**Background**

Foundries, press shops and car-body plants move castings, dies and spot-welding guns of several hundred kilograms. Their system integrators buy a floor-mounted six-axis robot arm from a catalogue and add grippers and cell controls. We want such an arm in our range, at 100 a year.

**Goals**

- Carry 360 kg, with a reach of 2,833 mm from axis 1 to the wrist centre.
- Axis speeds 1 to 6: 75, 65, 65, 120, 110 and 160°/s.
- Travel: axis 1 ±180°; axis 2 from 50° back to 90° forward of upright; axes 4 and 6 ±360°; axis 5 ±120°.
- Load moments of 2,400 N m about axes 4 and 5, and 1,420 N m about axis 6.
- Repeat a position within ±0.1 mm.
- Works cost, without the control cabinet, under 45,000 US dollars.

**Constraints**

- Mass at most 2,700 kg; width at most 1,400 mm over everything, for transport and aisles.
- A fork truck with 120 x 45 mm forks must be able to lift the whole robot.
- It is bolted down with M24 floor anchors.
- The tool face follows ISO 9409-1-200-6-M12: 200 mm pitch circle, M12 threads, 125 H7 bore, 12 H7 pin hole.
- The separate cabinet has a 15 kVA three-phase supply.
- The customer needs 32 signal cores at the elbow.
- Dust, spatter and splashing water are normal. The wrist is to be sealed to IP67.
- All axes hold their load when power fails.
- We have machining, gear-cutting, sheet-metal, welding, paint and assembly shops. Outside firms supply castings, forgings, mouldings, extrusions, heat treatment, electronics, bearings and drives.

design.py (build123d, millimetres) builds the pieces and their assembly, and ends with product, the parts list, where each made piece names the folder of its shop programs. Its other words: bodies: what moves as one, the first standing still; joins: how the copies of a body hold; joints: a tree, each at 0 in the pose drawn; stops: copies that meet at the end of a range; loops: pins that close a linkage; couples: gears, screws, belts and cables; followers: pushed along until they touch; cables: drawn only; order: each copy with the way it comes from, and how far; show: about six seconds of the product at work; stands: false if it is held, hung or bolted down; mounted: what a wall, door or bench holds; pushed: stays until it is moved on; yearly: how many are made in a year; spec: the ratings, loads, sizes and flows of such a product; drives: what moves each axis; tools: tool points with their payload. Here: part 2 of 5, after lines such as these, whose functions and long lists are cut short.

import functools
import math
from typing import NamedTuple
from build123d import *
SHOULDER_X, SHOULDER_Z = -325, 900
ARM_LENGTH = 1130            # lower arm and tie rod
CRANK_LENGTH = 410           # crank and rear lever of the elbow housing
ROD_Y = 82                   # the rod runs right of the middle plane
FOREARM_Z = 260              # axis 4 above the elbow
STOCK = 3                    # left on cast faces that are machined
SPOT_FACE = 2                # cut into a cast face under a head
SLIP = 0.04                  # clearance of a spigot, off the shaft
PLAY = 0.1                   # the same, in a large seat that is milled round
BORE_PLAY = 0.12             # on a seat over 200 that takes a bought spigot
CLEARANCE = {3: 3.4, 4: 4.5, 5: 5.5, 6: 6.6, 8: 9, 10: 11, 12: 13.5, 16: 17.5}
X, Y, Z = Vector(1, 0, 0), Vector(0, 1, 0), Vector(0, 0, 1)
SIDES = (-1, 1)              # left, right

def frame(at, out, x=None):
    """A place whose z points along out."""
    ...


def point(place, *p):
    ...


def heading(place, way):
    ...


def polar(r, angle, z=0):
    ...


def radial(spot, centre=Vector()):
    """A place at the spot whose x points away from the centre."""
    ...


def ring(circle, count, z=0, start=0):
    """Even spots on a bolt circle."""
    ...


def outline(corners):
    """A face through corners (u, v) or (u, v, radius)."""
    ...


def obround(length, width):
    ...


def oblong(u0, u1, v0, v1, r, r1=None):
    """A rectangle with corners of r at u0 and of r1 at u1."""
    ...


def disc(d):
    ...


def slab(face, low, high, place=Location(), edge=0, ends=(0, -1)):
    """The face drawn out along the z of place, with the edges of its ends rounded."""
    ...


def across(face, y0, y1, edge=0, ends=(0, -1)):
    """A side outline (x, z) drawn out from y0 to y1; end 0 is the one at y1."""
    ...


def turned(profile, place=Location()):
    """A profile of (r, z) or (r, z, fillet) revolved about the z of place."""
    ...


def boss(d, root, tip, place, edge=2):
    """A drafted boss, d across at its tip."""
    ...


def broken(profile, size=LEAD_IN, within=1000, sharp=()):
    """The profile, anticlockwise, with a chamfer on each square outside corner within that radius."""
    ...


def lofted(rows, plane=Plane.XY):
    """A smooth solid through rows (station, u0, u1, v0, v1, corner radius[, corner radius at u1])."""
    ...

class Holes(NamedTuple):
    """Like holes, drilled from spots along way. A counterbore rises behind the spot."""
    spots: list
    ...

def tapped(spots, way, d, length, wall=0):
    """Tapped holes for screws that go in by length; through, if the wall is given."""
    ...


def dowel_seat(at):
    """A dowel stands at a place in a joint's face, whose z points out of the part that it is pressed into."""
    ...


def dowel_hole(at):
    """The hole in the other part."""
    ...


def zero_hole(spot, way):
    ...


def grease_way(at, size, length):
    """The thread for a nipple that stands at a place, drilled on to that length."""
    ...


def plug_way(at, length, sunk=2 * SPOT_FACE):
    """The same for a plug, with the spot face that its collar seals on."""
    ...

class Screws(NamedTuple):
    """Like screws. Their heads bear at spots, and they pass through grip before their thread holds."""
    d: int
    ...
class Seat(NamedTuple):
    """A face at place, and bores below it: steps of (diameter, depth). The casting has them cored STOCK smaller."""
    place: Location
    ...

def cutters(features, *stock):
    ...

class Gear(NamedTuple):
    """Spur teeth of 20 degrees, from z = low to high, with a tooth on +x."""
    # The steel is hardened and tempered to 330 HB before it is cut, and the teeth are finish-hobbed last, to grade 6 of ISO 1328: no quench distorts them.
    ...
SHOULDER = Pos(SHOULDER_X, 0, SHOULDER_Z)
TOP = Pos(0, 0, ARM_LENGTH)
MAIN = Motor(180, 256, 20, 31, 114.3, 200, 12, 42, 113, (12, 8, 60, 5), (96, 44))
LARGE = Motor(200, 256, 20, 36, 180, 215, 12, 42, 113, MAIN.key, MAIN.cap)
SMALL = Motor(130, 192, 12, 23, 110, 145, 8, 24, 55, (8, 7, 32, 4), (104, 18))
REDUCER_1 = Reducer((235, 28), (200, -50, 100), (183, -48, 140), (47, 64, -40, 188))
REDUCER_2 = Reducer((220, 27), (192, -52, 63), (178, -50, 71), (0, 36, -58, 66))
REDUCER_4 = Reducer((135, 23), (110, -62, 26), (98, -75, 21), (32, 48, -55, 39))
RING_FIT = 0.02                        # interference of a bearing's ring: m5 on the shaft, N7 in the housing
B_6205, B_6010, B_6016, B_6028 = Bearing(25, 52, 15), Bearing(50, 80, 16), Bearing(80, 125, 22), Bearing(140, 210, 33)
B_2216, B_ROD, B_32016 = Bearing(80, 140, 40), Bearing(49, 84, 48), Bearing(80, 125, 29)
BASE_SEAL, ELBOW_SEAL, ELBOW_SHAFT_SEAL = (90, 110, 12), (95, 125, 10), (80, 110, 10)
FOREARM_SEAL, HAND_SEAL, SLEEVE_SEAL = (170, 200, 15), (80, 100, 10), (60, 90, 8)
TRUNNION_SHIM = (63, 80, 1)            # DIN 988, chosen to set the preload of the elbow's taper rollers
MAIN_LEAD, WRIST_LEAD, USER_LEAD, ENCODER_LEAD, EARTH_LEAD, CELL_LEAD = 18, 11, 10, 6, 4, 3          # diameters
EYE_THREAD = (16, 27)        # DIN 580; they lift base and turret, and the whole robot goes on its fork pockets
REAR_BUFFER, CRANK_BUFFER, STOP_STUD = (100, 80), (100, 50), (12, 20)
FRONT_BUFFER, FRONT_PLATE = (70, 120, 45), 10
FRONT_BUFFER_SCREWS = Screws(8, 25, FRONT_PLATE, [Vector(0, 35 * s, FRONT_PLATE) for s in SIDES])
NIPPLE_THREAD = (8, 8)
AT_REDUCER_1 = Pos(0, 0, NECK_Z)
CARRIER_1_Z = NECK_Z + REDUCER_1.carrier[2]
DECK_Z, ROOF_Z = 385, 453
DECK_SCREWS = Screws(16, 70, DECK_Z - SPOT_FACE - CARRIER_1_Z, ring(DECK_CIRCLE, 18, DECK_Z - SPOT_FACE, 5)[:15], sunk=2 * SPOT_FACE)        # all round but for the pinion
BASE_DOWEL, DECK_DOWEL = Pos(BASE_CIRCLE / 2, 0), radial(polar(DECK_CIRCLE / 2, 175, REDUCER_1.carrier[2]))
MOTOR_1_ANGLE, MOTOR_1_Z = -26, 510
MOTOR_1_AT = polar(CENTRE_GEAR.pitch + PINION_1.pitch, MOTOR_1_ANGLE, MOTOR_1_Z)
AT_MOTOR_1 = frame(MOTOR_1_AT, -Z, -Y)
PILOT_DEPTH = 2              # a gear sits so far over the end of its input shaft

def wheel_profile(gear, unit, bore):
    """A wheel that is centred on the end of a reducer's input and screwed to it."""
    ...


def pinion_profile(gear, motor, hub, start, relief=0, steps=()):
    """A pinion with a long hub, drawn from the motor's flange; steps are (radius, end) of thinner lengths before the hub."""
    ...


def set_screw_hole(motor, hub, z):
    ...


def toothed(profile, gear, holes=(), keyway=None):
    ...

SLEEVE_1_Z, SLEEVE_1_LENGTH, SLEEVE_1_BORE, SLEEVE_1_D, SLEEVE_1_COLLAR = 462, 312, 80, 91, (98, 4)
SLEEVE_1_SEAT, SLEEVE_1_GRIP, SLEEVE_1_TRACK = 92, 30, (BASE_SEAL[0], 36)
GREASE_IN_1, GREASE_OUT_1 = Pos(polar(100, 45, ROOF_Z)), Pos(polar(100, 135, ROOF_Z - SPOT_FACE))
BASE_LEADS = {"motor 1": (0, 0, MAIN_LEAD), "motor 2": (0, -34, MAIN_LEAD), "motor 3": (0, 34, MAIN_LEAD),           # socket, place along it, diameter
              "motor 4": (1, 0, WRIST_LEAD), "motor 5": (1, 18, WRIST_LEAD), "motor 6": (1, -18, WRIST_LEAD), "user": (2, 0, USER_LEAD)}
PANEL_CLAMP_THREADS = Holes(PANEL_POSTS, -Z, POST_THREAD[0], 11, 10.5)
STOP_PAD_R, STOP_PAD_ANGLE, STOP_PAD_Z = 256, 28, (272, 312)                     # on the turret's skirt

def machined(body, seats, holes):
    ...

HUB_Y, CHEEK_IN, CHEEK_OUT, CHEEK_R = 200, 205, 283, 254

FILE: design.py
ADAPTER_SPIGOT, ADAPTER_R, ADAPTER_RIM, ADAPTER_PAD = 448, 245, 30, 34
CARRIER_FACE = HUB_Y + REDUCER_2.carrier[2] - CHEEK_OUT
CARRIER_RECESS = 4
O_RING = (440, 4)
AT_ADAPTER = {s: SHOULDER * frame(Y * s * CHEEK_OUT, Y * s, -Z) for s in SIDES}
AT_CARRIER = {s: SHOULDER * frame(Y * s * HUB_Y, Y * s, -Z) for s in SIDES}
AT_SHOULDER_MOTOR = {s: SHOULDER * frame(Y * s * (CHEEK_OUT + ADAPTER_PAD), -Y * s, -Z) for s in SIDES}
AT_CASE = {s: frame(Y * s * HUB_Y, Y * s) for s in SIDES}            # on the lower arm and the crank
CASE_CIRCLE, OUTER_CIRCLE, INNER_CIRCLE, DISH_FLOOR = 412, 468, 290, 23
CASE_SCREWS = Screws(12, 45, REDUCER_2.flange[1], ring(CASE_CIRCLE, 30, REDUCER_2.flange[1], 6))
OUTER_RING = Screws(10, 35, 17, ring(OUTER_CIRCLE, 32, 17, 180 / 32), sunk=14)
# Two opposite places of the inner ring take a grease nipple and a drain plug, with ways through the reducer's carrier
INNER_SPOTS, DRAIN_SPOT, NIPPLE_SPOT = ring(INNER_CIRCLE, 20, DISH_FLOOR, 9), 1, 11
INNER_RING = Screws(16, 45, 18, [Vector(p.X, p.Y, CARRIER_FACE + 18) for k, p in enumerate(INNER_SPOTS) if k not in (DRAIN_SPOT, NIPPLE_SPOT)], sunk=20)
SHOULDER_DRAIN, SHOULDER_NIPPLE = Pos(INNER_SPOTS[DRAIN_SPOT] - Z * SPOT_FACE), Pos(INNER_SPOTS[NIPPLE_SPOT])
CASE_DOWEL, CHEEK_DOWEL = Pos(CASE_CIRCLE / 2, 0), Pos(OUTER_CIRCLE / 2, 0)
CARRIER_DOWEL = frame((INNER_CIRCLE / 2, 0, CARRIER_FACE), -Z)       # pressed into the adapter, under a rib that lies on the anvil; it slides into the carrier
MAIN_MOTOR_SCREWS, LARGE_MOTOR_SCREWS = MAIN.screws(40), LARGE.screws(40)
SPIGOT_END = CARRIER_FACE - CARRIER_RECESS
O_RING_Z, O_RING_GROOVE = -8, (O_RING[0] / 2 + 0.9, 5.2)             # bottom radius, width
ADAPTER_DISH = [(122, ADAPTER_PAD + STOCK), (125, DISH_FLOOR, 4), (163, DISH_FLOOR, 5), (169, 33, 4), (186, 33, 4), (192, 20, 3), (208, 20, 3), (213, ADAPTER_RIM, 2)]
ADAPTER_RIBS = (90, 180, 270, 0)
ADAPTER_HOLES = [OUTER_RING.holes(), INNER_RING.holes(), LARGE_MOTOR_SCREWS.at(AT_ADAPTER[1].inverse() * AT_SHOULDER_MOTOR[1]).threads(), dowel_hole(CHEEK_DOWEL), dowel_seat(CARRIER_DOWEL),
                 grease_way(SHOULDER_NIPPLE, NIPPLE_THREAD, DISH_FLOOR - CARRIER_FACE + 1), plug_way(SHOULDER_DRAIN, DISH_FLOOR - CARRIER_FACE)]
ADAPTER_PROFILE = broken([(LARGE.pilot / 2, CARRIER_FACE), (REDUCER_2.carrier[0] + BORE_PLAY / 2, CARRIER_FACE), (REDUCER_2.carrier[0] + BORE_PLAY / 2, SPIGOT_END),
                          ((ADAPTER_SPIGOT - SLIP - BORE_PLAY) / 2, SPIGOT_END), ((ADAPTER_SPIGOT - SLIP - BORE_PLAY) / 2, 0),
                          (ADAPTER_R, 0), (ADAPTER_R, ADAPTER_PAD), (LARGE.pilot / 2, ADAPTER_PAD)])


@functools.cache
def adapter_casting():
    """Drafted from the joint face; the dish and its ribs stay as cast."""
    bore, spigot = LARGE.pilot / 2 - STOCK, ADAPTER_SPIGOT / 2 + STOCK
    with BuildPart() as part:
        add(turned([(bore - 1, CARRIER_FACE - STOCK), (REDUCER_2.carrier[0] - STOCK - 1, CARRIER_FACE - STOCK), (REDUCER_2.carrier[0] - STOCK, SPIGOT_END - STOCK),
                    (spigot, SPIGOT_END - STOCK), (spigot + 1, -STOCK), (ADAPTER_R + STOCK + 1, -STOCK), (ADAPTER_R + STOCK, ADAPTER_RIM),
                    *ADAPTER_DISH[::-1], (bore, ADAPTER_PAD + STOCK)]))
        with BuildSketch(Plane.XY.offset(18)):
            with PolarLocations(168, len(ADAPTER_RIBS)):
                Rectangle(96, 18)
        extrude(amount=14, taper=4)
    return part.part


def make_shoulder_adapter():
    with BuildPart() as part:
        add(adapter_casting())
        add(turned(ADAPTER_PROFILE), mode=Mode.INTERSECT)
        add(slab(disc(2 * ADAPTER_R) - disc(2 * O_RING_GROOVE[0]), O_RING_Z - O_RING_GROOVE[1] / 2, O_RING_Z + O_RING_GROOVE[1] / 2), mode=Mode.SUBTRACT)
        add(cutters(ADAPTER_HOLES), mode=Mode.SUBTRACT)
    return part.part


def make_o_ring():
    with BuildPart() as part:
        Torus((O_RING_GROOVE[0] + ADAPTER_SPIGOT / 2) / 2, O_RING[1] / 2)
    return part.part


GUARD_THICK, GUARD_RADIUS, GUARD_OFFSET, GUARD_LENGTH, GUARD_FOOT = 3, 3, 25.5, 134, 20
GUARD_NECK = 16              # the foot's width runs so far up the leg
GUARD_ABOVE, GUARD_BELOW, GUARD_LIP, GUARD_LIP_ANGLE = 50, 12, 22, 45          # from the screw to the upper edge and to the bend of the lip, which turns in under the motor
AT_GUARD = {s: AT_SHOULDER_MOTOR[s] * frame(polar(LARGE.circle / 2, -45 * s, -LARGE.flange), -Z, -Y * s) for s in SIDES}


def make_lead_guard(side):
    """An angle under the lower front screw of the shoulder motor on that side, which shields its terminal box."""
    t, r, x, down = GUARD_THICK, GUARD_RADIUS, GUARD_OFFSET, -side
    centre, out, along = Vector(x - r, down * GUARD_BELOW), polar(1, down * GUARD_LIP_ANGLE), polar(GUARD_LIP, down * (90 + GUARD_LIP_ANGLE))
    with BuildPart() as part:
        add(across(outline([(-GUARD_FOOT / 2, 0), (x + t, 0, r + t), (x + t, GUARD_NECK), (x, GUARD_NECK), (x, t, r), (-GUARD_FOOT / 2, t)]), -GUARD_FOOT / 2, GUARD_FOOT / 2))
        with BuildSketch(Plane.XY.offset(GUARD_NECK)):
            with BuildLine():
                Polyline(centre + X * r, (x, -down * GUARD_ABOVE), (x + t, -down * GUARD_ABOVE), centre + X * (r + t))
                Polyline(centre + out * r, centre + out * r + along, centre + out * (r + t) + along, centre + out * (r + t))
                for radius in (r, r + t):
                    CenterArc(centre, radius, 0, down * GUARD_LIP_ANGLE)
            make_face()
        extrude(amount=GUARD_LENGTH - GUARD_NECK, dir=Z)
        Cylinder(CLEARANCE[LARGE.screw] / 2, 4 * t, mode=Mode.SUBTRACT)
    return part.part


def make_left_lead_guard():
    return make_lead_guard(-1)


def make_right_lead_guard():
    return make_lead_guard(1)


# ================================================================ turret
# z, front, back, left, right, corner radius in front and behind
BOWL = [(312, -238, 60, -212, 212, 200, 60), (345, -270, 20, -244, 244, 208, 60), (410, -344, -60, -271, 271, 205, 60), (480, -425, -130, -276, 276, 185, 60),
        (570, -497, -190, -277, 277, 154, 60), (673, -543, -210, -278, 278, 118, 60), (780, -566, -210, -278, 278, 72, 60), (880, -574, -210, -278, 278, 42, 60)]
BOWL_ROOM = [(DECK_Z - 1, -262, -60, -208, 208, 150, 30), (420, -316, -96, -228, 228, 154, 36), (480, -388, -164, -238, 238, 146, 38), (570, -456, -222, -239, 239, 122, 38),
             (673, -506, -244, -240, 240, 88, 38), (735, -523, -244, -240, 240, 66, 38)]
WALL_IN, WALL_OUT = 207, 244
TURRET_SIDE = [(-215, 335, 20), (200, 335, 20), (200, 395, 30), (108, 505, 200), (-28, 775, 150), (-110, 900, 20), (-300, 900, 20), (-300, 450, 20)]
TURRET_ROOM = [(-190, DECK_Z), (320, DECK_Z), (320, 1200), (-400, 1200), (-400, 700), (-300, 520)]
MOUTH = [(-142, 650, 50), (142, 650, 50), (CHEEK_IN, 770, 90), (CHEEK_IN, 1200), (-CHEEK_IN, 1200), (-CHEEK_IN, 770, 90)]
SKIRT_Z = 244
SKIRT = [(214, SKIRT_Z - STOCK), (234, SKIRT_Z - STOCK), (234, 302, 6), (244, 312, 4), (244, 350, 6), (225, DECK_Z, 8), (0, DECK_Z), (0, 329), (208, 329), (214, 323)]
GEAR_ROOM_R, GEAR_ROOM_TOP, WELL_D = 129, 432, 100
SIDE_WINDOW = Pos(-92, 634) * Rot(0, 0, 103)
LEAD_HOLES, LEAD_HOLE, LEAD_DROP = {-1: Vector(-280, -256, 528), 1: Vector(-378, 246, 552)}, (78, 46), 8
AT_LEAD_HOLE = {s: frame(p, Y * s, Z) for s, p in LEAD_HOLES.items()}
TURRET_EYES = [Vector(-546, 244 * s, 1076) for s in SIDES]
POCKET_SIZE, POCKET_WALL, POCKET_RADIUS, POCKET_LENGTH = (160, 80), 8, 12, 560
AT_POCKET = {s: Pos(-26, 372 * s, 444) for s in SIDES}
POCKET_BRACKETS = (-190, 150)
POCKET_FLOOR = POCKET_WALL - POCKET_SIZE[1] / 2
POCKET_SCREWS = Screws(12, 30, POCKET_WALL, [Vector(x + dx, 0, POCKET_FLOOR) for x in POCKET_BRACKETS for dx in (-24, 24)])
POCKET_HOLES = [POCKET_SCREWS.holes(), Holes([Vector(p.X, 0, POCKET_SIZE[1] / 2) for p in POCKET_SCREWS.spots], -Z, 22, POCKET_WALL + 1, through=True)]
BRACKET_Z = (374, 404)
# A rib carries each rear bracket, and a pad each front one; the pad has two threads for a lashing plate, which screws close
AT_LASHING = {s: frame((AT_POCKET[s].position.X + POCKET_BRACKETS[0], (WALL_OUT + 8) * s, 354), Y * s) for s in SIDES}
LASHING_SCREWS = Screws(12, 20, 0, [X * 28 * s for s in SIDES])
STOP_LUG, STOP_LUG_Z = [(-225, -57), (-225, 57), (-396, 0, 17)], (295, 323)
DOG_ANGLES, DOG_Z = (158, 172, 188, 202), 284            # threads for stops that narrow axis 1
TURRET_PADS = [frame((-292, -281, 606), -Y), frame((-372, 282, 612), Y)]
TURRET_BOSSES = [frame((-420, -272, 616), -Y), frame((-322, -274, 531), -Y), frame((-505, 123, 585), Vector(-2, 0, -1).normalized(), Y)]
# Buffers meet the lower arm just past each end of axis 2, and the crank before its fork meets the bowl. Each stops the loaded arm from full speed, weight and all, within a third of its height:
# in front 1.8 kJ in 14 of 45, behind 1.7 kJ in 26 of 80, at the crank 0.9 kJ in 15 of 50. The castings stay clear for that much overrun
ARM_BACK, ARM_FORWARD, CRANK_DOWN = 50, 90, 85                       # from upright, and from level
OVERRUN, CRANK_OVERRUN, CRANK_STROKE = 1, 0.5, 3.5
AT_FRONT_STOP = SHOULDER * Rot(0, -ARM_FORWARD - OVERRUN, 0) * Pos(-215, 0, 157) * Rot(0, 88, 0) * Pos(0, 0, -FRONT_BUFFER[2] - FRONT_PLATE)
AT_FRONT_BUFFERS = [AT_FRONT_STOP * Pos(0, 66 * s) for s in SIDES]
FRONT_SHELF, FRONT_POCKET, FRONT_HALF = [(40, 0), (40, -28, 8), (10, -40, 20), (10, -70), (-20, -60), (-42, 0)], [(-38, 0), (60, 0), (60, 60), (-58, 60)], 136
# The rear one stands on a console of the left wall, under a heel on the arm
REAR_STOP_R, REAR_STOP_Y, CONSOLE_HALF = 270, -108, REAR_BUFFER[0] / 2 + 1
AT_REAR_STOP = SHOULDER * Pos(REAR_STOP_R, REAR_STOP_Y, -REAR_BUFFER[1])
CONSOLE_SIDE = [(-104, 0), (-104, -75), (0, -42), (60, -36), (60, 0)]
REAR_STOP_WEB = [(-130, 740), (-12, 740), (8, 830, 30), (-80, 950)]
AT_CRANK_STOP = SHOULDER * Rot(0, CRANK_DOWN + CRANK_OVERRUN, 0) * Pos(298, 92, -69) * Rot(0, -11, 0) * Pos(0, 0, -CRANK_BUFFER[1])
# Two clips on a ledge hold the lead of motor 3 along the right wall, clear of the crank's sweep, and one holds that of motor 1 along the left wall
CLIP_BAND, CLIP_WIDTH, CLIP_REACH = 3, 15, 22
LEAD_Y, LEAD_1_Z, LEAD_3_Z = 172, 570, 530
AT_CLIPS = [frame((x, s * (LEAD_Y + CLIP_REACH), z - MAIN_LEAD / 2 - CLIP_BAND), Z, Y * s) for x, s, z in ((-125, 1, LEAD_3_Z), (-205, 1, LEAD_3_Z), (10, -1, LEAD_1_Z))]
CLIP_SCREW = Screws(6, 16, CLIP_BAND, [Z * CLIP_BAND])
# A split clamp on a bar from the left wall grips the four leads that go on into the arm
AT_TURRET_CLAMP, TURRET_CLAMP_SIZE = Pos(-198, -36, 590), (24, 96, 20)
TURRET_LANES = {"motor 4": 19.5, "user": 6.5, "motor 5": -6.5, "motor 6": -19.5}
TURRET_CLAMP_SCREWS = Screws(6, 25, 14, [Vector(0, 37 * s, 14) for s in SIDES], sunk=7)

# Each cheek is bored right through at the size of the adapter's spigot: the reducer's flange passes it and turns in it with 4 a side
TURRET_SEATS = [*(Seat(AT_ADAPTER[s], [(2 * ADAPTER_R + 6, 0), (ADAPTER_SPIGOT, CHEEK_OUT - CHEEK_IN)]) for s in SIDES),
                Seat(frame(Z * SKIRT_Z, -Z), [(478, 0)], through=False),
                Seat(frame(Z * (CARRIER_1_Z - 8), -Z), [(386, 0), (2 * REDUCER_1.carrier[0] + SLIP + BORE_PLAY, 8), (2 * GEAR_ROOM_R + 8, 12)]),
                Seat(frame(MOTOR_1_AT, Z), [(240, 0), (MAIN.pilot, 8)], through=False),
                Seat(Pos(0, 0, SLEEVE_1_Z), [(104, 0), (SLEEVE_1_SEAT, SLEEVE_1_Z - GEAR_ROOM_TOP + 1)])]
TURRET_HOLES = [DECK_SCREWS.holes(), *(OUTER_RING.at(AT_ADAPTER[s]).threads() for s in SIDES), MAIN_MOTOR_SCREWS.at(AT_MOTOR_1).threads(),
                tapped([GREASE_IN_1.position], -Z, NIPPLE_THREAD[0], 0, ROOF_Z - GEAR_ROOM_TOP), plug_way(GREASE_OUT_1, ROOF_Z - GEAR_ROOM_TOP),
                tapped(TURRET_EYES, -Z, *EYE_THREAD), *(POCKET_SCREWS.at(AT_POCKET[s]).threads(BRACKET_Z[1] - BRACKET_Z[0]) for s in SIDES),
                dowel_hole(AT_REDUCER_1 * DECK_DOWEL), *(dowel_seat(AT_ADAPTER[s] * CHEEK_DOWEL) for s in SIDES), *(CLIP_SCREW.at(clip).threads() for clip in AT_CLIPS),
                *(tapped([at.position], heading(at, -Z), *STOP_STUD) for at in (AT_REAR_STOP, AT_CRANK_STOP)), *(FRONT_BUFFER_SCREWS.at(at).threads() for at in AT_FRONT_BUFFERS),
                TURRET_CLAMP_SCREWS.at(AT_TURRET_CLAMP).threads(), *(LASHING_SCREWS.at(at).threads() for at in AT_LASHING.values()),
                *(tapped([polar(STOP_PAD_R, a, DOG_Z)], polar(-1, a), 10, 14) for a in DOG_ANGLES),
                *(tapped([point(pad, 16 * s, 0, 0) for s in SIDES], heading(pad, -Z), 8, 10) for pad in TURRET_PADS),
                zero_hole((-STOP_PAD_R, 0, DOG_Z), X), *(zero_hole((SHOULDER_X - CHEEK_R, 226 * s, SHOULDER_Z), X) for s in SIDES)]


@functools.cache
def turret_body():
    shoulder = Pos(SHOULDER_X, SHOULDER_Z)
    with BuildPart() as part:
        add(lofted(BOWL))
        add(across(outline(TURRET_SIDE), -WALL_OUT, WALL_OUT, 12))
        add(across(outline(REAR_STOP_WEB), -WALL_OUT - 3, -200))
        add(lofted(BOWL_ROOM), mode=Mode.SUBTRACT)
        add(across(outline(TURRET_ROOM), -WALL_IN, WALL_IN), mode=Mode.SUBTRACT)
        add(slab(outline(MOUTH), -700, -380, Location(Plane.YZ)), mode=Mode.SUBTRACT)
        add(slab(disc(2 * 216), 300, 330), mode=Mode.SUBTRACT)
        add([turned([(0, CHEEK_IN + 1), (CHEEK_R - 3, CHEEK_IN + 1), (CHEEK_R, CHEEK_IN + 4), (CHEEK_R, CHEEK_OUT + STOCK, 5), (0, CHEEK_OUT + STOCK)], SHOULDER * frame((0, 0, 0), Y * s, -Z)) for s in SIDES])
        add([slab(disc(42), 960, p.Z, Pos(p.X, p.Y), 4) for p in TURRET_EYES])
        add(slab(oblong(-16, 16, -8, 8, 5), CHEEK_R - 5, CHEEK_R + 20, SHOULDER * Rot(0, -32, 0) * Pos(0, -WALL_OUT), 3, (-1,)))        # tab on the left cheek
        add(AT_REAR_STOP * (slab(Rot(0, 0, 90) * obround(300, 2 * CONSOLE_HALF), -80, 1, Pos(0, CONSOLE_HALF - 150)) & slab(outline(CONSOLE_SIDE), -60, 60, Location(Plane.YZ))))
        add(slab(disc(CRANK_BUFFER[0] + 6), -52, 0, AT_CRANK_STOP))
        add(across(shoulder * disc(ADAPTER_SPIGOT + 8), -CHEEK_IN - 0.5, CHEEK_IN + 0.5), mode=Mode.SUBTRACT)
        add(AT_FRONT_STOP * across(outline(FRONT_SHELF), -FRONT_HALF - 4, FRONT_HALF + 4))
        add(AT_FRONT_STOP * across(outline(FRONT_POCKET), -FRONT_HALF, FRONT_HALF), mode=Mode.SUBTRACT)
        fork = SHOULDER * Rot(0, CRANK_DOWN + CRANK_OVERRUN + CRANK_STROKE, 0) * AT_PIN                  # room for the fork and its pin
        add([slab(disc(2 * FORK_R + 5), -FORK_LEFT - 8, FORK_RIGHT + 2, fork), slab(disc(2 * PIN_CAP[0] + 2), 0, FORK_RIGHT + PIN_CAP[1] + 3, fork)], mode=Mode.SUBTRACT)
        add([slab(oblong(-32, 48, -22, 102, 8), -26, 0, AT_CLIPS[0], 3), slab(oblong(-12, 30, -18, 18, 8), -26, 0, AT_CLIPS[2], 3)])
        add(slab(oblong(-17, 17, -190, 50, 8), -28, 0, AT_TURRET_CLAMP, 3))
        add([slab(obround(56, 22), -14, 0, pad, 3, (-1,)) for pad in TURRET_PADS])
        add([slab(disc(22), -12, 5, at, 4, (-1,)) for at in TURRET_BOSSES])
        add([across(Pos(-88, 508) * Rot(0, 0, -6) * obround(236, 14), s * (WALL_OUT - 6), s * (WALL_OUT + 5), 3) for s in SIDES])
        add(turned(SKIRT))
        add(turned(broken([(0, DECK_Z - 5), (GEAR_ROOM_R + 18, DECK_Z - 5), (GEAR_ROOM_R + 18, ROOF_Z), (0, ROOF_Z)], 9, sharp=[(GEAR_ROOM_R + 18, DECK_Z - 5)])))
        add(boss(118, ROOF_Z - 2, SLEEVE_1_Z + STOCK, Location()))
        add(slab(oblong(-92, 92, -92, 92, 32), 345, MOTOR_1_Z + STOCK, Pos(MOTOR_1_AT.X, MOTOR_1_AT.Y)))       # pedestal of motor 1
        add(slab(Rot(0, 0, 90) * obround(52, 32), SPOT_FACE, 140, Pos(DECK_SCREWS.spots[0] + Y * 10)), mode=Mode.SUBTRACT)      # room for a screw beside it
        for s in SIDES:
            add([slab(oblong(-45, 45, -112, 112, 10), *BRACKET_Z, Pos(AT_POCKET[s].position.X + x, 303 * s)) for x in POCKET_BRACKETS])
            add(slab(outline([(170 * s, 335), (236 * s, 335), (320 * s, 376), (170 * s, 376)]), -12, 12, Pos(AT_POCKET[s].position.X + POCKET_BRACKETS[1], 0) * Location(Plane.YZ)))
            add(slab(oblong(-44, 44, -24, 24, 10), -90, 0, AT_LASHING[s]))
        with BuildSketch(Plane.XZ.rotated((0, 0, 180 - STOP_PAD_ANGLE))):
            add(oblong(220, STOP_PAD_R, *STOP_PAD_Z, 4))
        revolve(axis=Axis.Z, revolution_arc=2 * STOP_PAD_ANGLE)
        add(slab(outline(STOP_LUG), *STOP_LUG_Z, edge=3))
        add(turned(broken([(0, 310), (GEAR_ROOM_R, 310), (GEAR_ROOM_R, GEAR_ROOM_TOP), (0, GEAR_ROOM_TOP)], 4)), mode=Mode.SUBTRACT)
        add(turned(broken([(0, 372), (WELL_D / 2, 372), (WELL_D / 2, MOTOR_1_Z + 12), (0, MOTOR_1_Z + 12)], 5), Pos(MOTOR_1_AT.X, MOTOR_1_AT.Y)), mode=Mode.SUBTRACT)
        add([across(SIDE_WINDOW * obround(176, 100), s * 195, s * 282) for s in SIDES], mode=Mode.SUBTRACT)
        add([across(Pos(p.X, p.Z) * Rot(0, 0, 90) * obround(*LEAD_HOLE), s * 195, s * 295) for s, p in LEAD_HOLES.items()], mode=Mode.SUBTRACT)
        add(slab(obround(135, 44), -55, 20, frame((-349, 0, 416), Vector(-3, 0, -4).normalized(), Vector(-4, 0, 3).normalized())), mode=Mode.SUBTRACT)
    return part.part


def make_turret():
    return machined(turret_body(), TURRET_SEATS, TURRET_HOLES)


def make_lead_clip():
    centre = Pos(-CLIP_REACH, MAIN_LEAD / 2 + CLIP_BAND)
    with BuildPart() as part:
        add(slab(oblong(-CLIP_REACH, CLIP_WIDTH / 2, -CLIP_WIDTH / 2, CLIP_WIDTH / 2, 1, 5), 0, CLIP_BAND))
        add(across(centre * disc(MAIN_LEAD + 2 * CLIP_BAND - 0.2), -CLIP_WIDTH / 2, CLIP_WIDTH / 2))
        add([across(centre * disc(MAIN_LEAD + 0.2), -CLIP_WIDTH, CLIP_WIDTH), *CLIP_SCREW.holes().solids()], mode=Mode.SUBTRACT)
    return part.part

def make_turret_clamp():
    with BuildPart() as part:
        Box(*TURRET_CLAMP_SIZE, align=(Align.CENTER, Align.CENTER, Align.MIN))
        for name, y in TURRET_LANES.items():
            with Locations((0, y, TURRET_CLAMP_SIZE[2] / 2)):
                Cylinder(BASE_LEADS[name][2] / 2, TURRET_CLAMP_SIZE[0], rotation=(0, 90, 0), mode=Mode.SUBTRACT)
        add(TURRET_CLAMP_SCREWS.holes().solids(), mode=Mode.SUBTRACT)
    return part.part


def make_fork_pocket():
    with BuildPart() as part:
        with BuildSketch(Plane.YZ):
            RectangleRounded(*POCKET_SIZE, POCKET_RADIUS)
            RectangleRounded(*(v - 2 * POCKET_WALL for v in POCKET_SIZE), POCKET_RADIUS - POCKET_WALL, mode=Mode.SUBTRACT)
        extrude(amount=POCKET_LENGTH / 2, both=True)
        add(cutters(POCKET_HOLES), mode=Mode.SUBTRACT)
    return part.part


# ================================================================ lower arm
ARM_ROWS = [(-10, -198, 152, -147, 143, 24), (100, -212, 140, -147, 143, 24), (265, -218, 120, -147, 143, 22), (430, -222, 103, -147, 144, 18), (615, -218, 91, -147, 146, 16),
            (740, -207, 90, -152, 152, 16), (825, -196, 93, -163, 163, 16), (910, -180, 97, -170, 170, 16), (1040, -138, 102, -171, 171, 16), (ARM_LENGTH, -104, 104, -171, 171, 16),
            (1240, -70, 100, -171, 171, 16)]
ARM_ROOM = [(-30, -162, 124, -99, 62, 20), (100, -180, 108, -99, 62, 20), (215, -185, 94, -101, 67, 18), (315, -188, 82, -114, 108, 16), (430, -190, 71, -115, 112, 16),
            (615, -187, 60, -116, 115, 16), (740, -177, 60, -121, 121, 16), (910, -151, 68, -131, 131, 16), (985, -130, 72, -131, 131, 16)]
EAR_IN, EAR_FACE, EAR_R = 134, 174, 101
FORK_GAP = [(-260, 910), (-60, 910, 60), (40, 765, 60), (200, 765), (200, 1340), (-260, 1340)]
HUB_R, HUB_BACK, CUP_FLOOR = 220, 101, 135
HUB_ZERO_Y = 188             # the zero holes of the hubs stand level with the cheeks' when the arm is upright and the crank is level
RIGHT_EAR, RIGHT_EAR_D, EAR_FLAT = (63, 101), 360, 116             # the rod passes the flat when the arm is stretched
CRANK_ROOM = [(0, RIGHT_EAR[1]), (228, RIGHT_EAR[1], 10), (276, 155), (276, 200), (0, 200)]
CRANK_SCOOP = [(0, 208, 25), (118, 424), (300, 424), (300, 150), (138, 150)]
AT_ARM_COVER = frame((-5, -153, 606), -Y)
ARM_COVER_D, ARM_COVER_THICK, ARM_COVER_SLOT = 136, 6, (46, 12, 35)          # slot: length, width, angle
ARM_COVER_SCREWS = Screws(6, 16, ARM_COVER_THICK, ring(114, 10, ARM_COVER_THICK), flush=True)
# A clamp on a post behind the cover holds the harness in the middle of the arm
CLAMP_AT, POST_LENGTH, CLAMP_SIZE = Vector(-24, 8), 100, (22, 20, 70)
HARNESS_Y = {"motor 4": 4, "user": -9, "motor 5": -22, "motor 6": -35}
POST_SCREW = Screws(8, 20, ARM_COVER_THICK, [CLAMP_AT + Z * ARM_COVER_THICK], flush=True)
ARM_COVER_HOLES = [ARM_COVER_SCREWS.holes(), POST_SCREW.holes()]
AT_CLAMP = AT_ARM_COVER * Pos(CLAMP_AT.X, CLAMP_AT.Y, -POST_LENGTH)
CLAMP_THREADS = PANEL_CLAMP_THREADS._replace(spots=[Vector()])
SIDE_PADS = [frame((x, y * s, z), Y * s) for x, y, z in ((-21, 177, 916), (-54, 153, 394)) for s in SIDES]
FRONT_PADS = [frame((-203, 0, 836), Vector(-1, 0, 0.17).normalized(), Y), frame((-225, 10, 296), -X, Y)]
# The heel is a plate on two ribs, drawn as it meets the rear buffer
HEEL, HEEL_WALL = [(190, 0), (324, 0, 6), (324, 30, 10), (284, 112, 20), (190, 30)], 24
# The buffer is a steel cup, whose mouth meets the rod just past each end of axis 3. It bears the drive's peak as it is;
# hit at full speed, it folds and is renewed. A screw holds it by its floor
AT_ARM_BUFFER = frame((106, ROD_Y, 452), X)
BUFFER_D, BUFFER_BORE, BUFFER_LENGTH, BUFFER_FLOOR = 40, 34, 42, 5
BUFFER_PROFILE = [*broken([(0, 0), (BUFFER_D / 2, 0), (BUFFER_D / 2, BUFFER_LENGTH), (BUFFER_BORE / 2, BUFFER_LENGTH)], 0.5), (BUFFER_BORE / 2, BUFFER_FLOOR), (0, BUFFER_FLOOR)]
BUFFER_SCREW = Screws(10, 25, BUFFER_FLOOR, [Z * BUFFER_FLOOR])
# Room for the crank and for the elbow's fork while the buffer folds
SCOOP_RELIEF, SCOOP_RELIEF_Y = [(-14, 208, 25), *CRANK_SCOOP[1:]], 108
FORK_NOTCH = (22, 728)                           # its left side and its floor
STRETCHED = 160                                  # between arm and lever, with the buffer folded
# The crank's bearing floats in the right ear, since the two reducers locate arm and crank
CRANK_BEARING_Y, EAR_BOSS_Y = 99, 55             # the bearing's right face, and the ear's left one

AT_TRUNNION = {s: frame(Y * s * EAR_FACE, Y * s) for s in SIDES}               # about the elbow
ELBOW_HUB_Y, ELBOW_BEARING_Y = 129, 87
TRUNNION_R, TRUNNION_CAP = 90, 14
TRUNNION_SCREWS = Screws(10, 35, TRUNNION_CAP, ring(140, 6, TRUNNION_CAP), flush=True)
CUP_SEAT = [(2 * HUB_R + 8, 0), (2 * REDUCER_2.body[0] + BORE_PLAY, 31)]

ARM_SEATS = [Seat(AT_CASE[-1], CUP_SEAT), Seat(frame(Y * CRANK_BEARING_Y, Y), [(166, 0), (B_2216.outside + SLIP, CRANK_BEARING_Y - EAR_BOSS_Y + 1)], rise=5),
             *(Seat(TOP * AT_TRUNNION[s], [(2 * TRUNNION_R + 10, 0), (ELBOW_SEAL[0], EAR_FACE - EAR_IN + 1)]) for s in SIDES),
             Seat(AT_ARM_COVER, [(ARM_COVER_D + 14, 0), (90, 40)])]
ARM_HOLES = [CASE_SCREWS.at(AT_CASE[-1]).threads(), *(TRUNNION_SCREWS.at(TOP * AT_TRUNNION[s]).threads() for s in SIDES), ARM_COVER_SCREWS.at(AT_ARM_COVER).threads(),
             *(tapped([point(pad, u, 0, 0) for u in (-45, -15, 15, 45)], heading(pad, -Z), 8, 10) for pad in SIDE_PADS),
             *(tapped([point(pad, 20 * s, 0, 0) for s in SIDES], heading(pad, -Z), 8, 10) for pad in FRONT_PADS),
             BUFFER_SCREW.at(AT_ARM_BUFFER).threads(), dowel_seat(AT_CASE[-1] * CASE_DOWEL), zero_hole((-HUB_R, -HUB_ZERO_Y, 0), X)]


def hub_profile(back):
    """The drum that carries a shoulder reducer's case, drawn from its face."""
    return [(0, back - HUB_Y), (HUB_R - 8, back - HUB_Y, 30), (HUB_R, -24), (HUB_R, STOCK), (0, STOCK)]


def cup_room():
    """The room for the reducer behind its seat."""
    r = REDUCER_2.body[0] + 2
    return [(0, CUP_FLOOR - HUB_Y), (r, CUP_FLOOR - HUB_Y, 3), (r, -30), (0, -30)]


@functools.cache
def lower_arm_body():
    with BuildPart() as room:
        add(lofted(ARM_ROOM))
        add(across(Pos(-24, -4) * outline(CRANK_SCOOP), 4, 200), mode=Mode.SUBTRACT)
    with BuildPart() as heel:
        place, gap = Rot(0, -ARM_BACK - OVERRUN, 0) * Pos(0, REAR_STOP_Y), CONSOLE_HALF - HEEL_WALL
        add(place * across(outline(HEEL), -CONSOLE_HALF, CONSOLE_HALF))
        add(place * slab(oblong(-gap, gap, HEEL_WALL, 200, 6), 150, 350, Location(Plane.YZ)), mode=Mode.SUBTRACT)
    with BuildPart() as part:
        add(lofted(ARM_ROWS))
        add(across(Pos(0, ARM_LENGTH) * (oblong(-150, 150, 0, 200, 1) - disc(2 * EAR_R)), -200, 200), mode=Mode.SUBTRACT)
        add(turned(CRANK_ROOM, frame((0, 0, 0), Y)), mode=Mode.SUBTRACT)
        add(across(outline(CRANK_SCOOP), 24, 200), mode=Mode.SUBTRACT)
        add(across(outline(SCOOP_RELIEF), SCOOP_RELIEF_Y, 200), mode=Mode.SUBTRACT)
        add(heel.part)
        add(room.part, mode=Mode.SUBTRACT)
        add(slab(oblong(-100, RIGHT_EAR[0] + 0.5, -100, 88, 55), -260, 260, Location(Plane.YZ)), mode=Mode.SUBTRACT)       # way in for the harness
        add(turned(hub_profile(HUB_BACK - 3), AT_CASE[-1]))
        add(across(disc(RIGHT_EAR_D), RIGHT_EAR[0] - 2, RIGHT_EAR[1] + 2, 8))
        add(across(disc(186), EAR_BOSS_Y, RIGHT_EAR[0] + 2, 3, (-1,)))
        add(across(oblong(EAR_FLAT, 260, -200, 200, 1), 48, 115), mode=Mode.SUBTRACT)
        add(turned(cup_room(), AT_CASE[-1]), mode=Mode.SUBTRACT)
        add(across(outline(FORK_GAP), -EAR_IN, EAR_IN), mode=Mode.SUBTRACT)
        add(slab(oblong(FORK_NOTCH[0], EAR_IN, FORK_NOTCH[1], 800, 10), 40, 120, Location(Plane.YZ)), mode=Mode.SUBTRACT)
        fork = TOP * Rot(0, STRETCHED - 90, 0) * AT_PIN
        add([slab(disc(2 * FORK_R + 10), FORK_NOTCH[0] - ROD_Y, FORK_RIGHT + 3, fork), slab(disc(2 * PIN_CAP[0] + 4), 0, FORK_RIGHT + PIN_CAP[1] + 6, fork)], mode=Mode.SUBTRACT)
        add([slab(disc(2 * TRUNNION_R + 2), -12, STOCK, TOP * AT_TRUNNION[s]) for s in SIDES])
        add(slab(disc(ARM_COVER_D + 4), -14, STOCK, AT_ARM_COVER))
        add([slab(obround(136, 30), -16, 0, pad, 4, (-1,)) for pad in SIDE_PADS])
        add([slab(oblong(-36, 36, -22, 22, 10), -14, 0, pad, 4, (-1,)) for pad in FRONT_PADS])
        add(slab(disc(22), -10, 7, frame((-221, -49, 433), -X), 4, (-1,)))
        add(slab(disc(44), -24, 0, AT_ARM_BUFFER))
        add(across(Pos(-17, 553) * Rot(0, 0, 90) * obround(192, 100), 100, 170), mode=Mode.SUBTRACT)
        add(slab(obround(136, 70), -50, 20, frame((-216, 0, 634), -X)), mode=Mode.SUBTRACT)
    return part.part


def make_lower_arm():
    return machined(lower_arm_body(), ARM_SEATS, ARM_HOLES)


def make_buffer():
    return drilled(BUFFER_PROFILE, [BUFFER_SCREW.holes()])


def arm_cover_flat():
    with BuildSketch() as flat:
        Circle(ARM_COVER_D / 2)
        SlotOverall(*ARM_COVER_SLOT[:2], rotation=ARM_COVER_SLOT[2], mode=Mode.SUBTRACT)
    return flat.face()


def make_arm_cover():
    flat = arm_cover_flat()
    with BuildPart() as part:
        extrude(flat, ARM_COVER_THICK)
        add(cutters(ARM_COVER_HOLES), mode=Mode.SUBTRACT)
    return part.part


def make_harness_clamp():
    with BuildPart() as part:
        Box(*CLAMP_SIZE, align=(Align.CENTER, Align.CENTER, Align.MAX))
        for name, y in HARNESS_Y.items():
            with Locations((0, 0, AT_CLAMP.position.Y - y)):
                Cylinder(BASE_LEADS[name][2] / 2, CLAMP_SIZE[1], rotation=(90, 0, 0), mode=Mode.SUBTRACT)
        add(CLAMP_THREADS.solids(), mode=Mode.SUBTRACT)
    return part.part


# A shaft runs through both cones of the elbow and ties the ears together. Each trunnion is a bush on its end, which is screwed to it and bears on a cone;
# the shim in the bush's floor sets the preload, and is changed from outside
ELBOW_SHAFT_D, ELBOW_SHAFT_END = B_32016.bore, 159                             # ground bar, h6
ELBOW_SHAFT_PROFILE = broken([(0, -ELBOW_SHAFT_END), (ELBOW_SHAFT_D / 2, -ELBOW_SHAFT_END), (ELBOW_SHAFT_D / 2, ELBOW_SHAFT_END), (0, ELBOW_SHAFT_END)], 2)
AT_ELBOW_SHAFT = frame((0, 0, 0), Y)
TRUNNION_END, TRUNNION_FLOOR = ELBOW_BEARING_Y + B_32016.width - EAR_FACE, ELBOW_SHAFT_END + TRUNNION_SHIM[2] - EAR_FACE
TRUNNION_LEAD = (2.5, 7)                                                       # DIN 3760 cone, which opens the seal's lip: depth and length
TRUNNION_PROFILE = broken([(0, TRUNNION_FLOOR), ((ELBOW_SHAFT_D + SLIP) / 2, TRUNNION_FLOOR), ((ELBOW_SHAFT_D + SLIP) / 2, TRUNNION_END),
                           ((ELBOW_SEAL[0] - PLAY) / 2 - TRUNNION_LEAD[0], TRUNNION_END), ((ELBOW_SEAL[0] - PLAY) / 2, TRUNNION_END + TRUNNION_LEAD[1]),
                           ((ELBOW_SEAL[0] - PLAY) / 2, 0), (TRUNNION_R, 0), (TRUNNION_R, TRUNNION_CAP), (0, TRUNNION_CAP)])
TIE_SCREWS = Screws(12, 50, TRUNNION_CAP + EAR_FACE - ELBOW_SHAFT_END, ring(44, 3, TRUNNION_CAP), flush=True)
TRUNNION_HOLES = [TRUNNION_SCREWS.holes(), TIE_SCREWS.holes()]
ELBOW_SHAFT_HOLES = [TIE_SCREWS.at(AT_ELBOW_SHAFT.inverse() * AT_TRUNNION[s]).threads() for s in SIDES]


def drilled(profile, holes):
    with BuildPart() as part:
        add(turned(profile))
        add(cutters(holes), mode=Mode.SUBTRACT)
    return part.part


def make_elbow_trunnion():
    return drilled(TRUNNION_PROFILE, TRUNNION_HOLES)


def make_elbow_shaft():
    return drilled(ELBOW_SHAFT_PROFILE, ELBOW_SHAFT_HOLES)


# ================================================================ crank, tie rod and their pivots
ROD_HALF, FORK_HALF, FORK_RIGHT, FORK_LEFT, FORK_R = 28, 31, 57, 54, 56        # from the rod's middle plane
PIN_SEAT, PIN_END, PIN_SHOULDER = 60, -42, B_ROD.width / 2                     # the bush's screw clamps the bearing against the shoulder
AT_PIN = frame((CRANK_LENGTH, ROD_Y, 0), Y)                                    # on the crank, and on the elbow housing
PIN_CAP = (52, 11)
PIN_SCREWS = Screws(6, 16, 4, ring(84, 6, FORK_RIGHT + 4), sunk=8)
BUSH_SCREW = Screws(12, 30, FORK_LEFT + PIN_END, [Z * -FORK_LEFT], Z, flush=True)
PIN_PROFILE = broken([(0, PIN_END), (B_ROD.shaft / 2, PIN_END), (B_ROD.shaft / 2, PIN_SHOULDER), ((PIN_SEAT - SLIP) / 2, PIN_SHOULDER), ((PIN_SEAT - SLIP) / 2, FORK_RIGHT),
                      (PIN_CAP[0], FORK_RIGHT), (PIN_CAP[0], FORK_RIGHT + PIN_CAP[1]), (0, FORK_RIGHT + PIN_CAP[1])])
PIN_HOLES = [PIN_SCREWS.holes(), BUSH_SCREW.threads()]
BUSH_BORE, BUSH_FLOOR = (B_ROD.shaft + SLIP) / 2, PIN_END - 0.5
BUSH_HOLE = BUSH_SCREW.holes(FORK_LEFT + BUSH_FLOOR)
BUSH_PROFILE = broken([(CLEARANCE[12] / 2, -FORK_LEFT), ((PIN_SEAT - SLIP) / 2, -FORK_LEFT), ((PIN_SEAT - SLIP) / 2, -PIN_SHOULDER), (BUSH_BORE, -PIN_SHOULDER),
                       (BUSH_BORE, BUSH_FLOOR), (CLEARANCE[12] / 2, BUSH_FLOOR)], 0.5)
FORK_SEATS = [Seat(AT_PIN * frame(Z * s * face, Z * s), [(2 * FORK_R + 8, 0), (PIN_SEAT, face - FORK_HALF + 2)]) for s, face in zip(SIDES, (FORK_LEFT, FORK_RIGHT))]


def make_rod_pin():
    return drilled(PIN_PROFILE, PIN_HOLES)


def make_pin_bush():
    return drilled(BUSH_PROFILE, [BUSH_HOLE])


def fork_gap(side):
    """Room for the rod's eye, and for its shank as it folds toward the lever on that side of z."""
    gap = outline([(CRANK_LENGTH + 90, -90 * side), (CRANK_LENGTH - 30, -90 * side), (CRANK_LENGTH - 84, -12 * side, 60), (CRANK_LENGTH - 300, 140 * side), (CRANK_LENGTH + 90, 140 * side)])
    return across(gap, ROD_Y - FORK_HALF, ROD_Y + FORK_HALF)


def fork_end():
    with BuildPart() as part:
        add(slab(disc(2 * FORK_R + 1), -FORK_LEFT - STOCK, FORK_RIGHT + STOCK, AT_PIN, 3))
    return part.part


# x, left, right, bottom, top, corner radius
CRANK_ROWS = [(120, 115, 193, -125, 125, 14), (200, 112, 184, -96, 96, 14), (255, 61, 160, -78, 78, 14), (325, 32, 137, -64, 64, 12), (CRANK_LENGTH, 33, 134, -54, 54, 10)]
CRANK_WINDOW = [(228, -40, 18), (294, -24, 16), (294, 8, 18), (268, 32, 18), (228, 44, 18)]
CRANK_NOTCH = [(201, 0), (299, 0), (299, ROD_Y - FORK_HALF), (340, ROD_Y - FORK_HALF), (340, ROD_Y + FORK_HALF), (201, ROD_Y + FORK_HALF)]
# The journal is spigoted in the crank; four screws through it clamp the bearing's inner ring between its head and the crank's boss
CRANK_BACK, JOURNAL_HEAD, JOURNAL_SPIGOT = 111, (92, 6), 15
AT_JOURNAL, JOURNAL_END = frame(Y * CRANK_BEARING_Y, Y), -B_2216.width - JOURNAL_HEAD[1]
JOURNAL_PROFILE = broken([(0, JOURNAL_END), (JOURNAL_HEAD[0] / 2, JOURNAL_END), (JOURNAL_HEAD[0] / 2, -B_2216.width), (B_2216.shaft / 2, -B_2216.width),
                          (B_2216.shaft / 2, JOURNAL_SPIGOT), (0, JOURNAL_SPIGOT)])
JOURNAL_SCREWS = Screws(12, 70, JOURNAL_SPIGOT + 1 - JOURNAL_END - 12, ring(50, 4, JOURNAL_END + 12, 45), Z, sunk=13)
CRANK_SEATS = [Seat(AT_CASE[1], CUP_SEAT), Seat(frame(Y * CRANK_BEARING_Y, -Y), [(104, 0), (B_2216.shaft + SLIP, JOURNAL_SPIGOT + 1)], through=False), *FORK_SEATS]
CRANK_HOLES = [CASE_SCREWS.at(AT_CASE[1]).threads(), PIN_SCREWS.at(AT_PIN).threads(), dowel_seat(AT_CASE[1] * CASE_DOWEL), zero_hole((-HUB_R, HUB_ZERO_Y, 0), X),
               JOURNAL_SCREWS.at(AT_JOURNAL).threads(CUP_FLOOR - CRANK_BEARING_Y - JOURNAL_SPIGOT - 1)]


@functools.cache
def crank_body():
    with BuildPart() as part:
        add(lofted(CRANK_ROWS, Plane.YZ))
        add(turned(hub_profile(CRANK_BACK), AT_CASE[1]))
        add(turned([(0, -STOCK), (47, -STOCK), (47.5, 2), (68, CRANK_BACK - CRANK_BEARING_Y + 1), (0, CRANK_BACK - CRANK_BEARING_Y + 1)], AT_JOURNAL))
        add(slab(oblong(-12, 12, -20, 20, 4), HUB_R - 12, HUB_R + 12, Rot(0, 207, 0) * Pos(0, 160), 3, (-1,)))        # tab on the hub
        add(fork_end())
        add(fork_gap(1), mode=Mode.SUBTRACT)
        add(slab(outline(CRANK_NOTCH), -9, 140), mode=Mode.SUBTRACT)
        add(across(outline(CRANK_WINDOW), 0, HUB_Y), mode=Mode.SUBTRACT)
        add(turned(cup_room(), AT_CASE[1]), mode=Mode.SUBTRACT)
    return part.part


def make_crank():
    return machined(crank_body(), CRANK_SEATS, CRANK_HOLES)


def make_crank_journal():
    return drilled(JOURNAL_PROFILE, [JOURNAL_SCREWS.holes()])


ROD_BOW, ROD_WIDTH, ROD_KINK, ROD_THICK, ROD_DRAFT = 40, 120, 200, 52, 4
ROD_POCKETS, ROD_POCKET, ROD_WEB = (362, 768), (350, 70), 26
AT_ROD_EYE = [frame((0, 0, z), Y * s) for z, sides in ((0, SIDES), (ARM_LENGTH, SIDES[::-1])) for s in sides]
# Each eye takes one sealed and preset bearing, which is pressed in against a shoulder: the lower from the right and the upper from the left,
# so that the shoulders hold the rod both ways
ROD_FACE, ROD_SHOULDER = (130, 0), 76
ROD_SEATS = [Seat(eye * Pos(0, 0, ROD_HALF), [ROD_FACE, (ROD_SHOULDER, ROD_HALF - B_ROD.width / 2 + 2)]) for eye in AT_ROD_EYE[::2]]
ROD_SEATS += [Seat(eye * Pos(0, 0, ROD_HALF), [ROD_FACE, (B_ROD.housing, ROD_HALF + B_ROD.width / 2)], through=False) for eye in AT_ROD_EYE[1::2]]
ROD_CORES = [Seat(eye * Pos(0, 0, ROD_HALF), [ROD_FACE, hole]) for eye, hole in zip(AT_ROD_EYE, [(ROD_SHOULDER, ROD_HALF + 1), (B_ROD.outside, ROD_HALF - 0.5)] * 2)]


@functools.cache
def tie_rod_body():
    half = ROD_WIDTH / 2
    side = outline([(-52, -8), (52, -8), (ROD_BOW + half, ROD_KINK - 10, 150), (ROD_BOW + half, ARM_LENGTH - ROD_KINK + 10, 150), (52, ARM_LENGTH + 8), (-52, ARM_LENGTH + 8),
                    (ROD_BOW - half, ARM_LENGTH - ROD_KINK, 60), (ROD_BOW - half, ROD_KINK, 60)])
    with BuildPart() as part:
        extrude(Plane.XZ * side, ROD_THICK / 2, both=True, taper=ROD_DRAFT)
        add([turned([(0, 0), (58, 0), (56, ROD_HALF + STOCK), (0, ROD_HALF + STOCK)], eye) for eye in AT_ROD_EYE])
        for s in SIDES:
            with BuildSketch(Plane((ROD_BOW, s * ROD_THICK / 2, 0), Z, Y * s)):
                with Locations(*[(z, 0) for z in ROD_POCKETS]):
                    SlotOverall(*ROD_POCKET)
            extrude(amount=(ROD_WEB - ROD_THICK) / 2, taper=25, mode=Mode.SUBTRACT)
    return part.part


def make_tie_rod():
    return machined(tie_rod_body(), ROD_SEATS, [])


# ================================================================ axis 4 drive
def on_forearm(x, out=X):
    """A place on axis 4, in the frame of the elbow housing."""
    return frame((x, 0, FOREARM_Z), out)


REDUCER_4_X = -5
AT_REDUCER_4 = on_forearm(REDUCER_4_X)
REDUCER_4_CIRCLE, SHAFT_BACK_CIRCLE = 246, 120
REDUCER_4_SCREWS = Screws(10, 30, 12, ring(REDUCER_4_CIRCLE, 12, 12), sunk=12)
SHAFT_RECESS = 4
SHAFT_BACK = REDUCER_4_X + REDUCER_4.carrier[1] + SHAFT_RECESS
SHAFT_FRONT, COLLAR_X = -449, -427
SHAFT_BACK_SCREWS = Screws(12, 100, 79, ring(SHAFT_BACK_CIRCLE, 15, REDUCER_4.carrier[1] + SHAFT_RECESS + 79)[1:], sunk=14)
REDUCER_4_DOWEL, SHAFT_BACK_DOWEL = radial(polar(REDUCER_4_CIRCLE / 2, 195)), Pos(SHAFT_BACK_CIRCLE / 2, 0, REDUCER_4.carrier[1] + SHAFT_RECESS)
GEAR_4, PINION_4 = Gear(2.5, 71, 0, 20), Gear(2.5, 25, 137, 159)
MOTOR_4_ANGLE, MOTOR_4_Z = 225, 172                  # in the gear case
AT_GEAR_CASE = AT_REDUCER_4 * Pos(0, 0, REDUCER_4.flange[1])
MOTOR_4_AT = polar(GEAR_4.pitch + PINION_4.pitch, MOTOR_4_ANGLE, MOTOR_4_Z)
AT_MOTOR_4 = frame(MOTOR_4_AT, -Z, -X)
AT_ROTOR_4 = frame(MOTOR_4_AT, -Z, polar(1, MOTOR_4_ANGLE))
AT_INPUT_4 = AT_REDUCER_4 * Rot(0, 0, MOTOR_4_ANGLE)
AT_GEAR_4 = AT_INPUT_4 * Pos(0, 0, REDUCER_4.input[3] - PILOT_DEPTH)
GEAR_4_PROFILE = wheel_profile(GEAR_4, REDUCER_4, 32)
GEAR_4_SCREWS = Screws(6, 20, 11, ring(80, 6, PILOT_DEPTH + 11), sunk=8)
GEAR_4_HOLES = GEAR_4_SCREWS.holes()
SMALL_HUB, PINION_4_RELIEF = 25, 17
PINION_4_BEARING_Z, PINION_4_HUB = 68, 24.5           # a bearing in the neck carries the long pinion
PINION_4_JOURNAL = (PINION_4_BEARING_Z - 2, PINION_4_BEARING_Z + B_6010.width)
PINION_4_PROFILE = pinion_profile(PINION_4, SMALL, 27, 8, PINION_4_RELIEF, [(PINION_4_HUB, PINION_4_JOURNAL[0]), (B_6010.shaft / 2, PINION_4_JOURNAL[1])])
PINION_4_SCREW_Z = 36
PINION_4_HOLE = set_screw_hole(SMALL, PINION_4_HUB, PINION_4_SCREW_Z)
SMALL_MOTOR_SCREWS = SMALL.screws(25)
SLEEVE_4_Z, SLEEVE_4_SEAT = 42, 62
SLEEVE_4_BORE, SLEEVE_4_LENGTH, SLEEVE_4_PILOT, SLEEVE_4_FLANGE = 52, 148, 12, (47, 4)          # its flange lies in the gear room; a lip seal runs on its far end
AT_SLEEVE_4 = Pos(0, 0, SLEEVE_4_Z)
SLEEVE_4_SCREWS = Screws(5, 12, SLEEVE_4_FLANGE[1], ring(78, 3, -SLEEVE_4_FLANGE[1]), Z, flush=True)
SLEEVE_4_LEAD = (2, 5.5)                             # DIN 3760 cone, which opens the seal's lip: depth and length
SLEEVE_4_PROFILE = broken([(SLEEVE_4_BORE / 2, -SLEEVE_4_LENGTH), (SLEEVE_SEAL[0] / 2 - SLEEVE_4_LEAD[0], -SLEEVE_4_LENGTH), (SLEEVE_SEAL[0] / 2, SLEEVE_4_LEAD[1] - SLEEVE_4_LENGTH),
                           (SLEEVE_SEAL[0] / 2, -SLEEVE_4_FLANGE[1]), (SLEEVE_4_FLANGE[0], -SLEEVE_4_FLANGE[1]),
                           (SLEEVE_4_FLANGE[0], 0), ((SLEEVE_4_SEAT - SLIP) / 2, 0), ((SLEEVE_4_SEAT - SLIP) / 2, SLEEVE_4_PILOT), (SLEEVE_4_BORE / 2, SLEEVE_4_PILOT)])


def make_forearm_gear():
    return toothed(GEAR_4_PROFILE, GEAR_4, [GEAR_4_HOLES])


def make_pinion_4():
    return toothed(PINION_4_PROFILE, PINION_4, [PINION_4_HOLE], SMALL.keyway(0, SMALL.shaft_length + 5))


def make_forearm_sleeve():
    return drilled(SLEEVE_4_PROFILE, [SLEEVE_4_SCREWS.holes()])


CASE_R, CASE_LENGTH, CASE_FLAT, NECK_D = 165, 100, -150, 100
GEAR_CASE = [(0, -STOCK), (136, -STOCK), (136, 1), (152, 1, 3), (CASE_R, 15, 10), (CASE_R, 58, 50), (128, CASE_LENGTH, 26), (0, CASE_LENGTH)]
GEAR_CASE_SCREWS = Screws(8, 45, 32, [polar(REDUCER_4_CIRCLE / 2, a, 32) for a in (15, 45, 75, 105, 135, 285, 315, 345)], sunk=70)
LID_D, LID_THICK = 134, 4
AT_LID = Pos(0, 0, CASE_LENGTH)
LID_SCREWS = Screws(5, 12, LID_THICK, ring(119, 4, LID_THICK, 10), flush=True)
DUCT, DUCT_SIZE = frame((0, 0, 78), polar(1, 166), Z) * Rot(0, 0, 90), (44, 30)        # the wrist's leads come in here, and their plugs pass it
AT_NIPPLE, GREASE_OUT_4 = Pos(polar(94, 30, CASE_LENGTH + 4)), Pos(polar(94, 130, CASE_LENGTH - SPOT_FACE))
GEAR_CASE_SEATS = [Seat(frame((0, 0, 0), -Z), [(280, 0), (2 * REDUCER_4.body[0] + BORE_PLAY, 5)], through=False),
                   Seat(frame(Z * SLEEVE_4_Z, -Z), [(2 * SLEEVE_4_FLANGE[0] + 10, 0), (SLEEVE_4_SEAT, SLEEVE_4_PILOT + 1)]),
                   Seat(frame(MOTOR_4_AT, Z), [(184, 0), (SMALL.pilot, 5), (B_6010.outside + RING_FIT, PINION_4_JOURNAL[1] + 2)], through=False)]
GEAR_CASE_HOLES = [GEAR_CASE_SCREWS.holes(), LID_SCREWS.at(AT_LID).threads(), SMALL_MOTOR_SCREWS.at(AT_MOTOR_4).threads(15), SLEEVE_4_SCREWS.at(AT_SLEEVE_4).threads(SLEEVE_4_PILOT),
                   grease_way(AT_NIPPLE, NIPPLE_THREAD, AT_NIPPLE.position.Z - SLEEVE_4_Z + 1), plug_way(GREASE_OUT_4, CASE_LENGTH - SLEEVE_4_Z)]


@functools.cache
def gear_case_body():
    neck = Pos(MOTOR_4_AT.X, MOTOR_4_AT.Y)
    with BuildPart() as part:
        add(turned(GEAR_CASE))
        add(Pos(CASE_FLAT - 50, -200, -10) * Solid.make_box(50, 400, 200), mode=Mode.SUBTRACT)
        add(turned([(0, 2), (NECK_D / 2, 2, 8), (NECK_D / 2, MOTOR_4_Z - 34, 10), (62, MOTOR_4_Z - 14), (0, MOTOR_4_Z - 14)], neck))
        add(slab(oblong(-65, 65, -65, 65, 18), MOTOR_4_Z - 15, MOTOR_4_Z + STOCK, neck))
        add(slab(disc(22), -40, 0, AT_NIPPLE))
        add([slab(oblong(-32, 32, -19, 19, 8), -24, 0, frame((-8, (CASE_R + 3) * s, 28), Y * s), 2, (-1,)) for s in SIDES])
        add(slab(disc(24), 60, CASE_LENGTH + 4, Pos(polar(146, 60)), 4, (-1,)))
        add(slab(disc(208), -5, SLEEVE_4_Z, edge=5, ends=(-1,)), mode=Mode.SUBTRACT)
        add(slab(disc(74), 9, MOTOR_4_Z + 5, neck, 4, (0,)), mode=Mode.SUBTRACT)
        add(slab(disc(2 * SLEEVE_4_FLANGE[0] + 6), -STOCK, 2, AT_SLEEVE_4))
        add(slab(disc(104), SLEEVE_4_Z + SLEEVE_4_PILOT, CASE_LENGTH + 1, edge=5, ends=(0,)), mode=Mode.SUBTRACT)
        add(slab(obround(*DUCT_SIZE), 30, 170, DUCT), mode=Mode.SUBTRACT)
    return part.part


def make_gear_case():
    return machined(gear_case_body(), GEAR_CASE_SEATS, GEAR_CASE_HOLES)


def make_gear_case_lid():
    with BuildPart() as part:
        with BuildSketch():
            Circle(LID_D / 2)
        extrude(amount=LID_THICK)
        add(LID_SCREWS.holes().solids(), mode=Mode.SUBTRACT)
    return part.part


# ================================================================ elbow housing
# Radius, and x along the forearm
BARREL = [(0, COLLAR_X - STOCK), (129, COLLAR_X - STOCK), (129, -360, 10), (108, -348, 10), (108, -178, 250), (171, -16, 40), (152, 16, 4), (0, 16)]
BARREL_ROOM = [(0, -402), (92, -402), (92, -377, 8), (84, -362, 8), (84, -165, 60), (114, -82, 12), (114, -19), (0, -19)]
BELLY_HALF, BELLY_WALL, HUB_HALF = 86, 19, 114
BELLY = [(-426, 225), (-426, 122, 14), (-292, 122, 90), (-188, -19, 200), (-108, -122, 70), (0, -132, 150), (70, -118, 14), (70, 40, 14), (-10, 40), (-10, 225)]
BELLY_ROOM = [(-407, 195), (-407, 140), (-283, 140, 100), (-173, -8, 200), (-98, -104, 55), (0, -113, 130), (90, -96), (90, 58), (-40, 62), (-40, 195)]
HUB_BLOCK = [(-116, 214, 26), (-120, -25, 60), (-86, -104, 50), (0, -120, 120), (76, -106, 26), (76, 72, 26), (0, 84, 26), (0, 214, 26)]
# x, left, right, bottom, top, corner radius
LEVER = [(20, -110, 125, -116, 80, 14), (120, -88, 126, -106, 80, 14), (220, -28, 126, -87, 70, 14), (320, 30, 126, -68, 59, 12), (CRANK_LENGTH, 33, 126, -54, 54, 10)]
LEVER_ROOM = [(40, -64, 66, -94, 60, 12), (120, -64, 106, -87, 61, 10), (220, -8, 107, -68, 52, 10), (290, 32, 107, -55, 44, 10)]
ROD_ROOM = [(88, -114), (260, -114), (260, -32), (128, -80, 8), (128, -94)]                            # it leaves the floor a blunt edge, clear of the rod with the buffer folded
AT_COLLAR = on_forearm(COLLAR_X, -X)
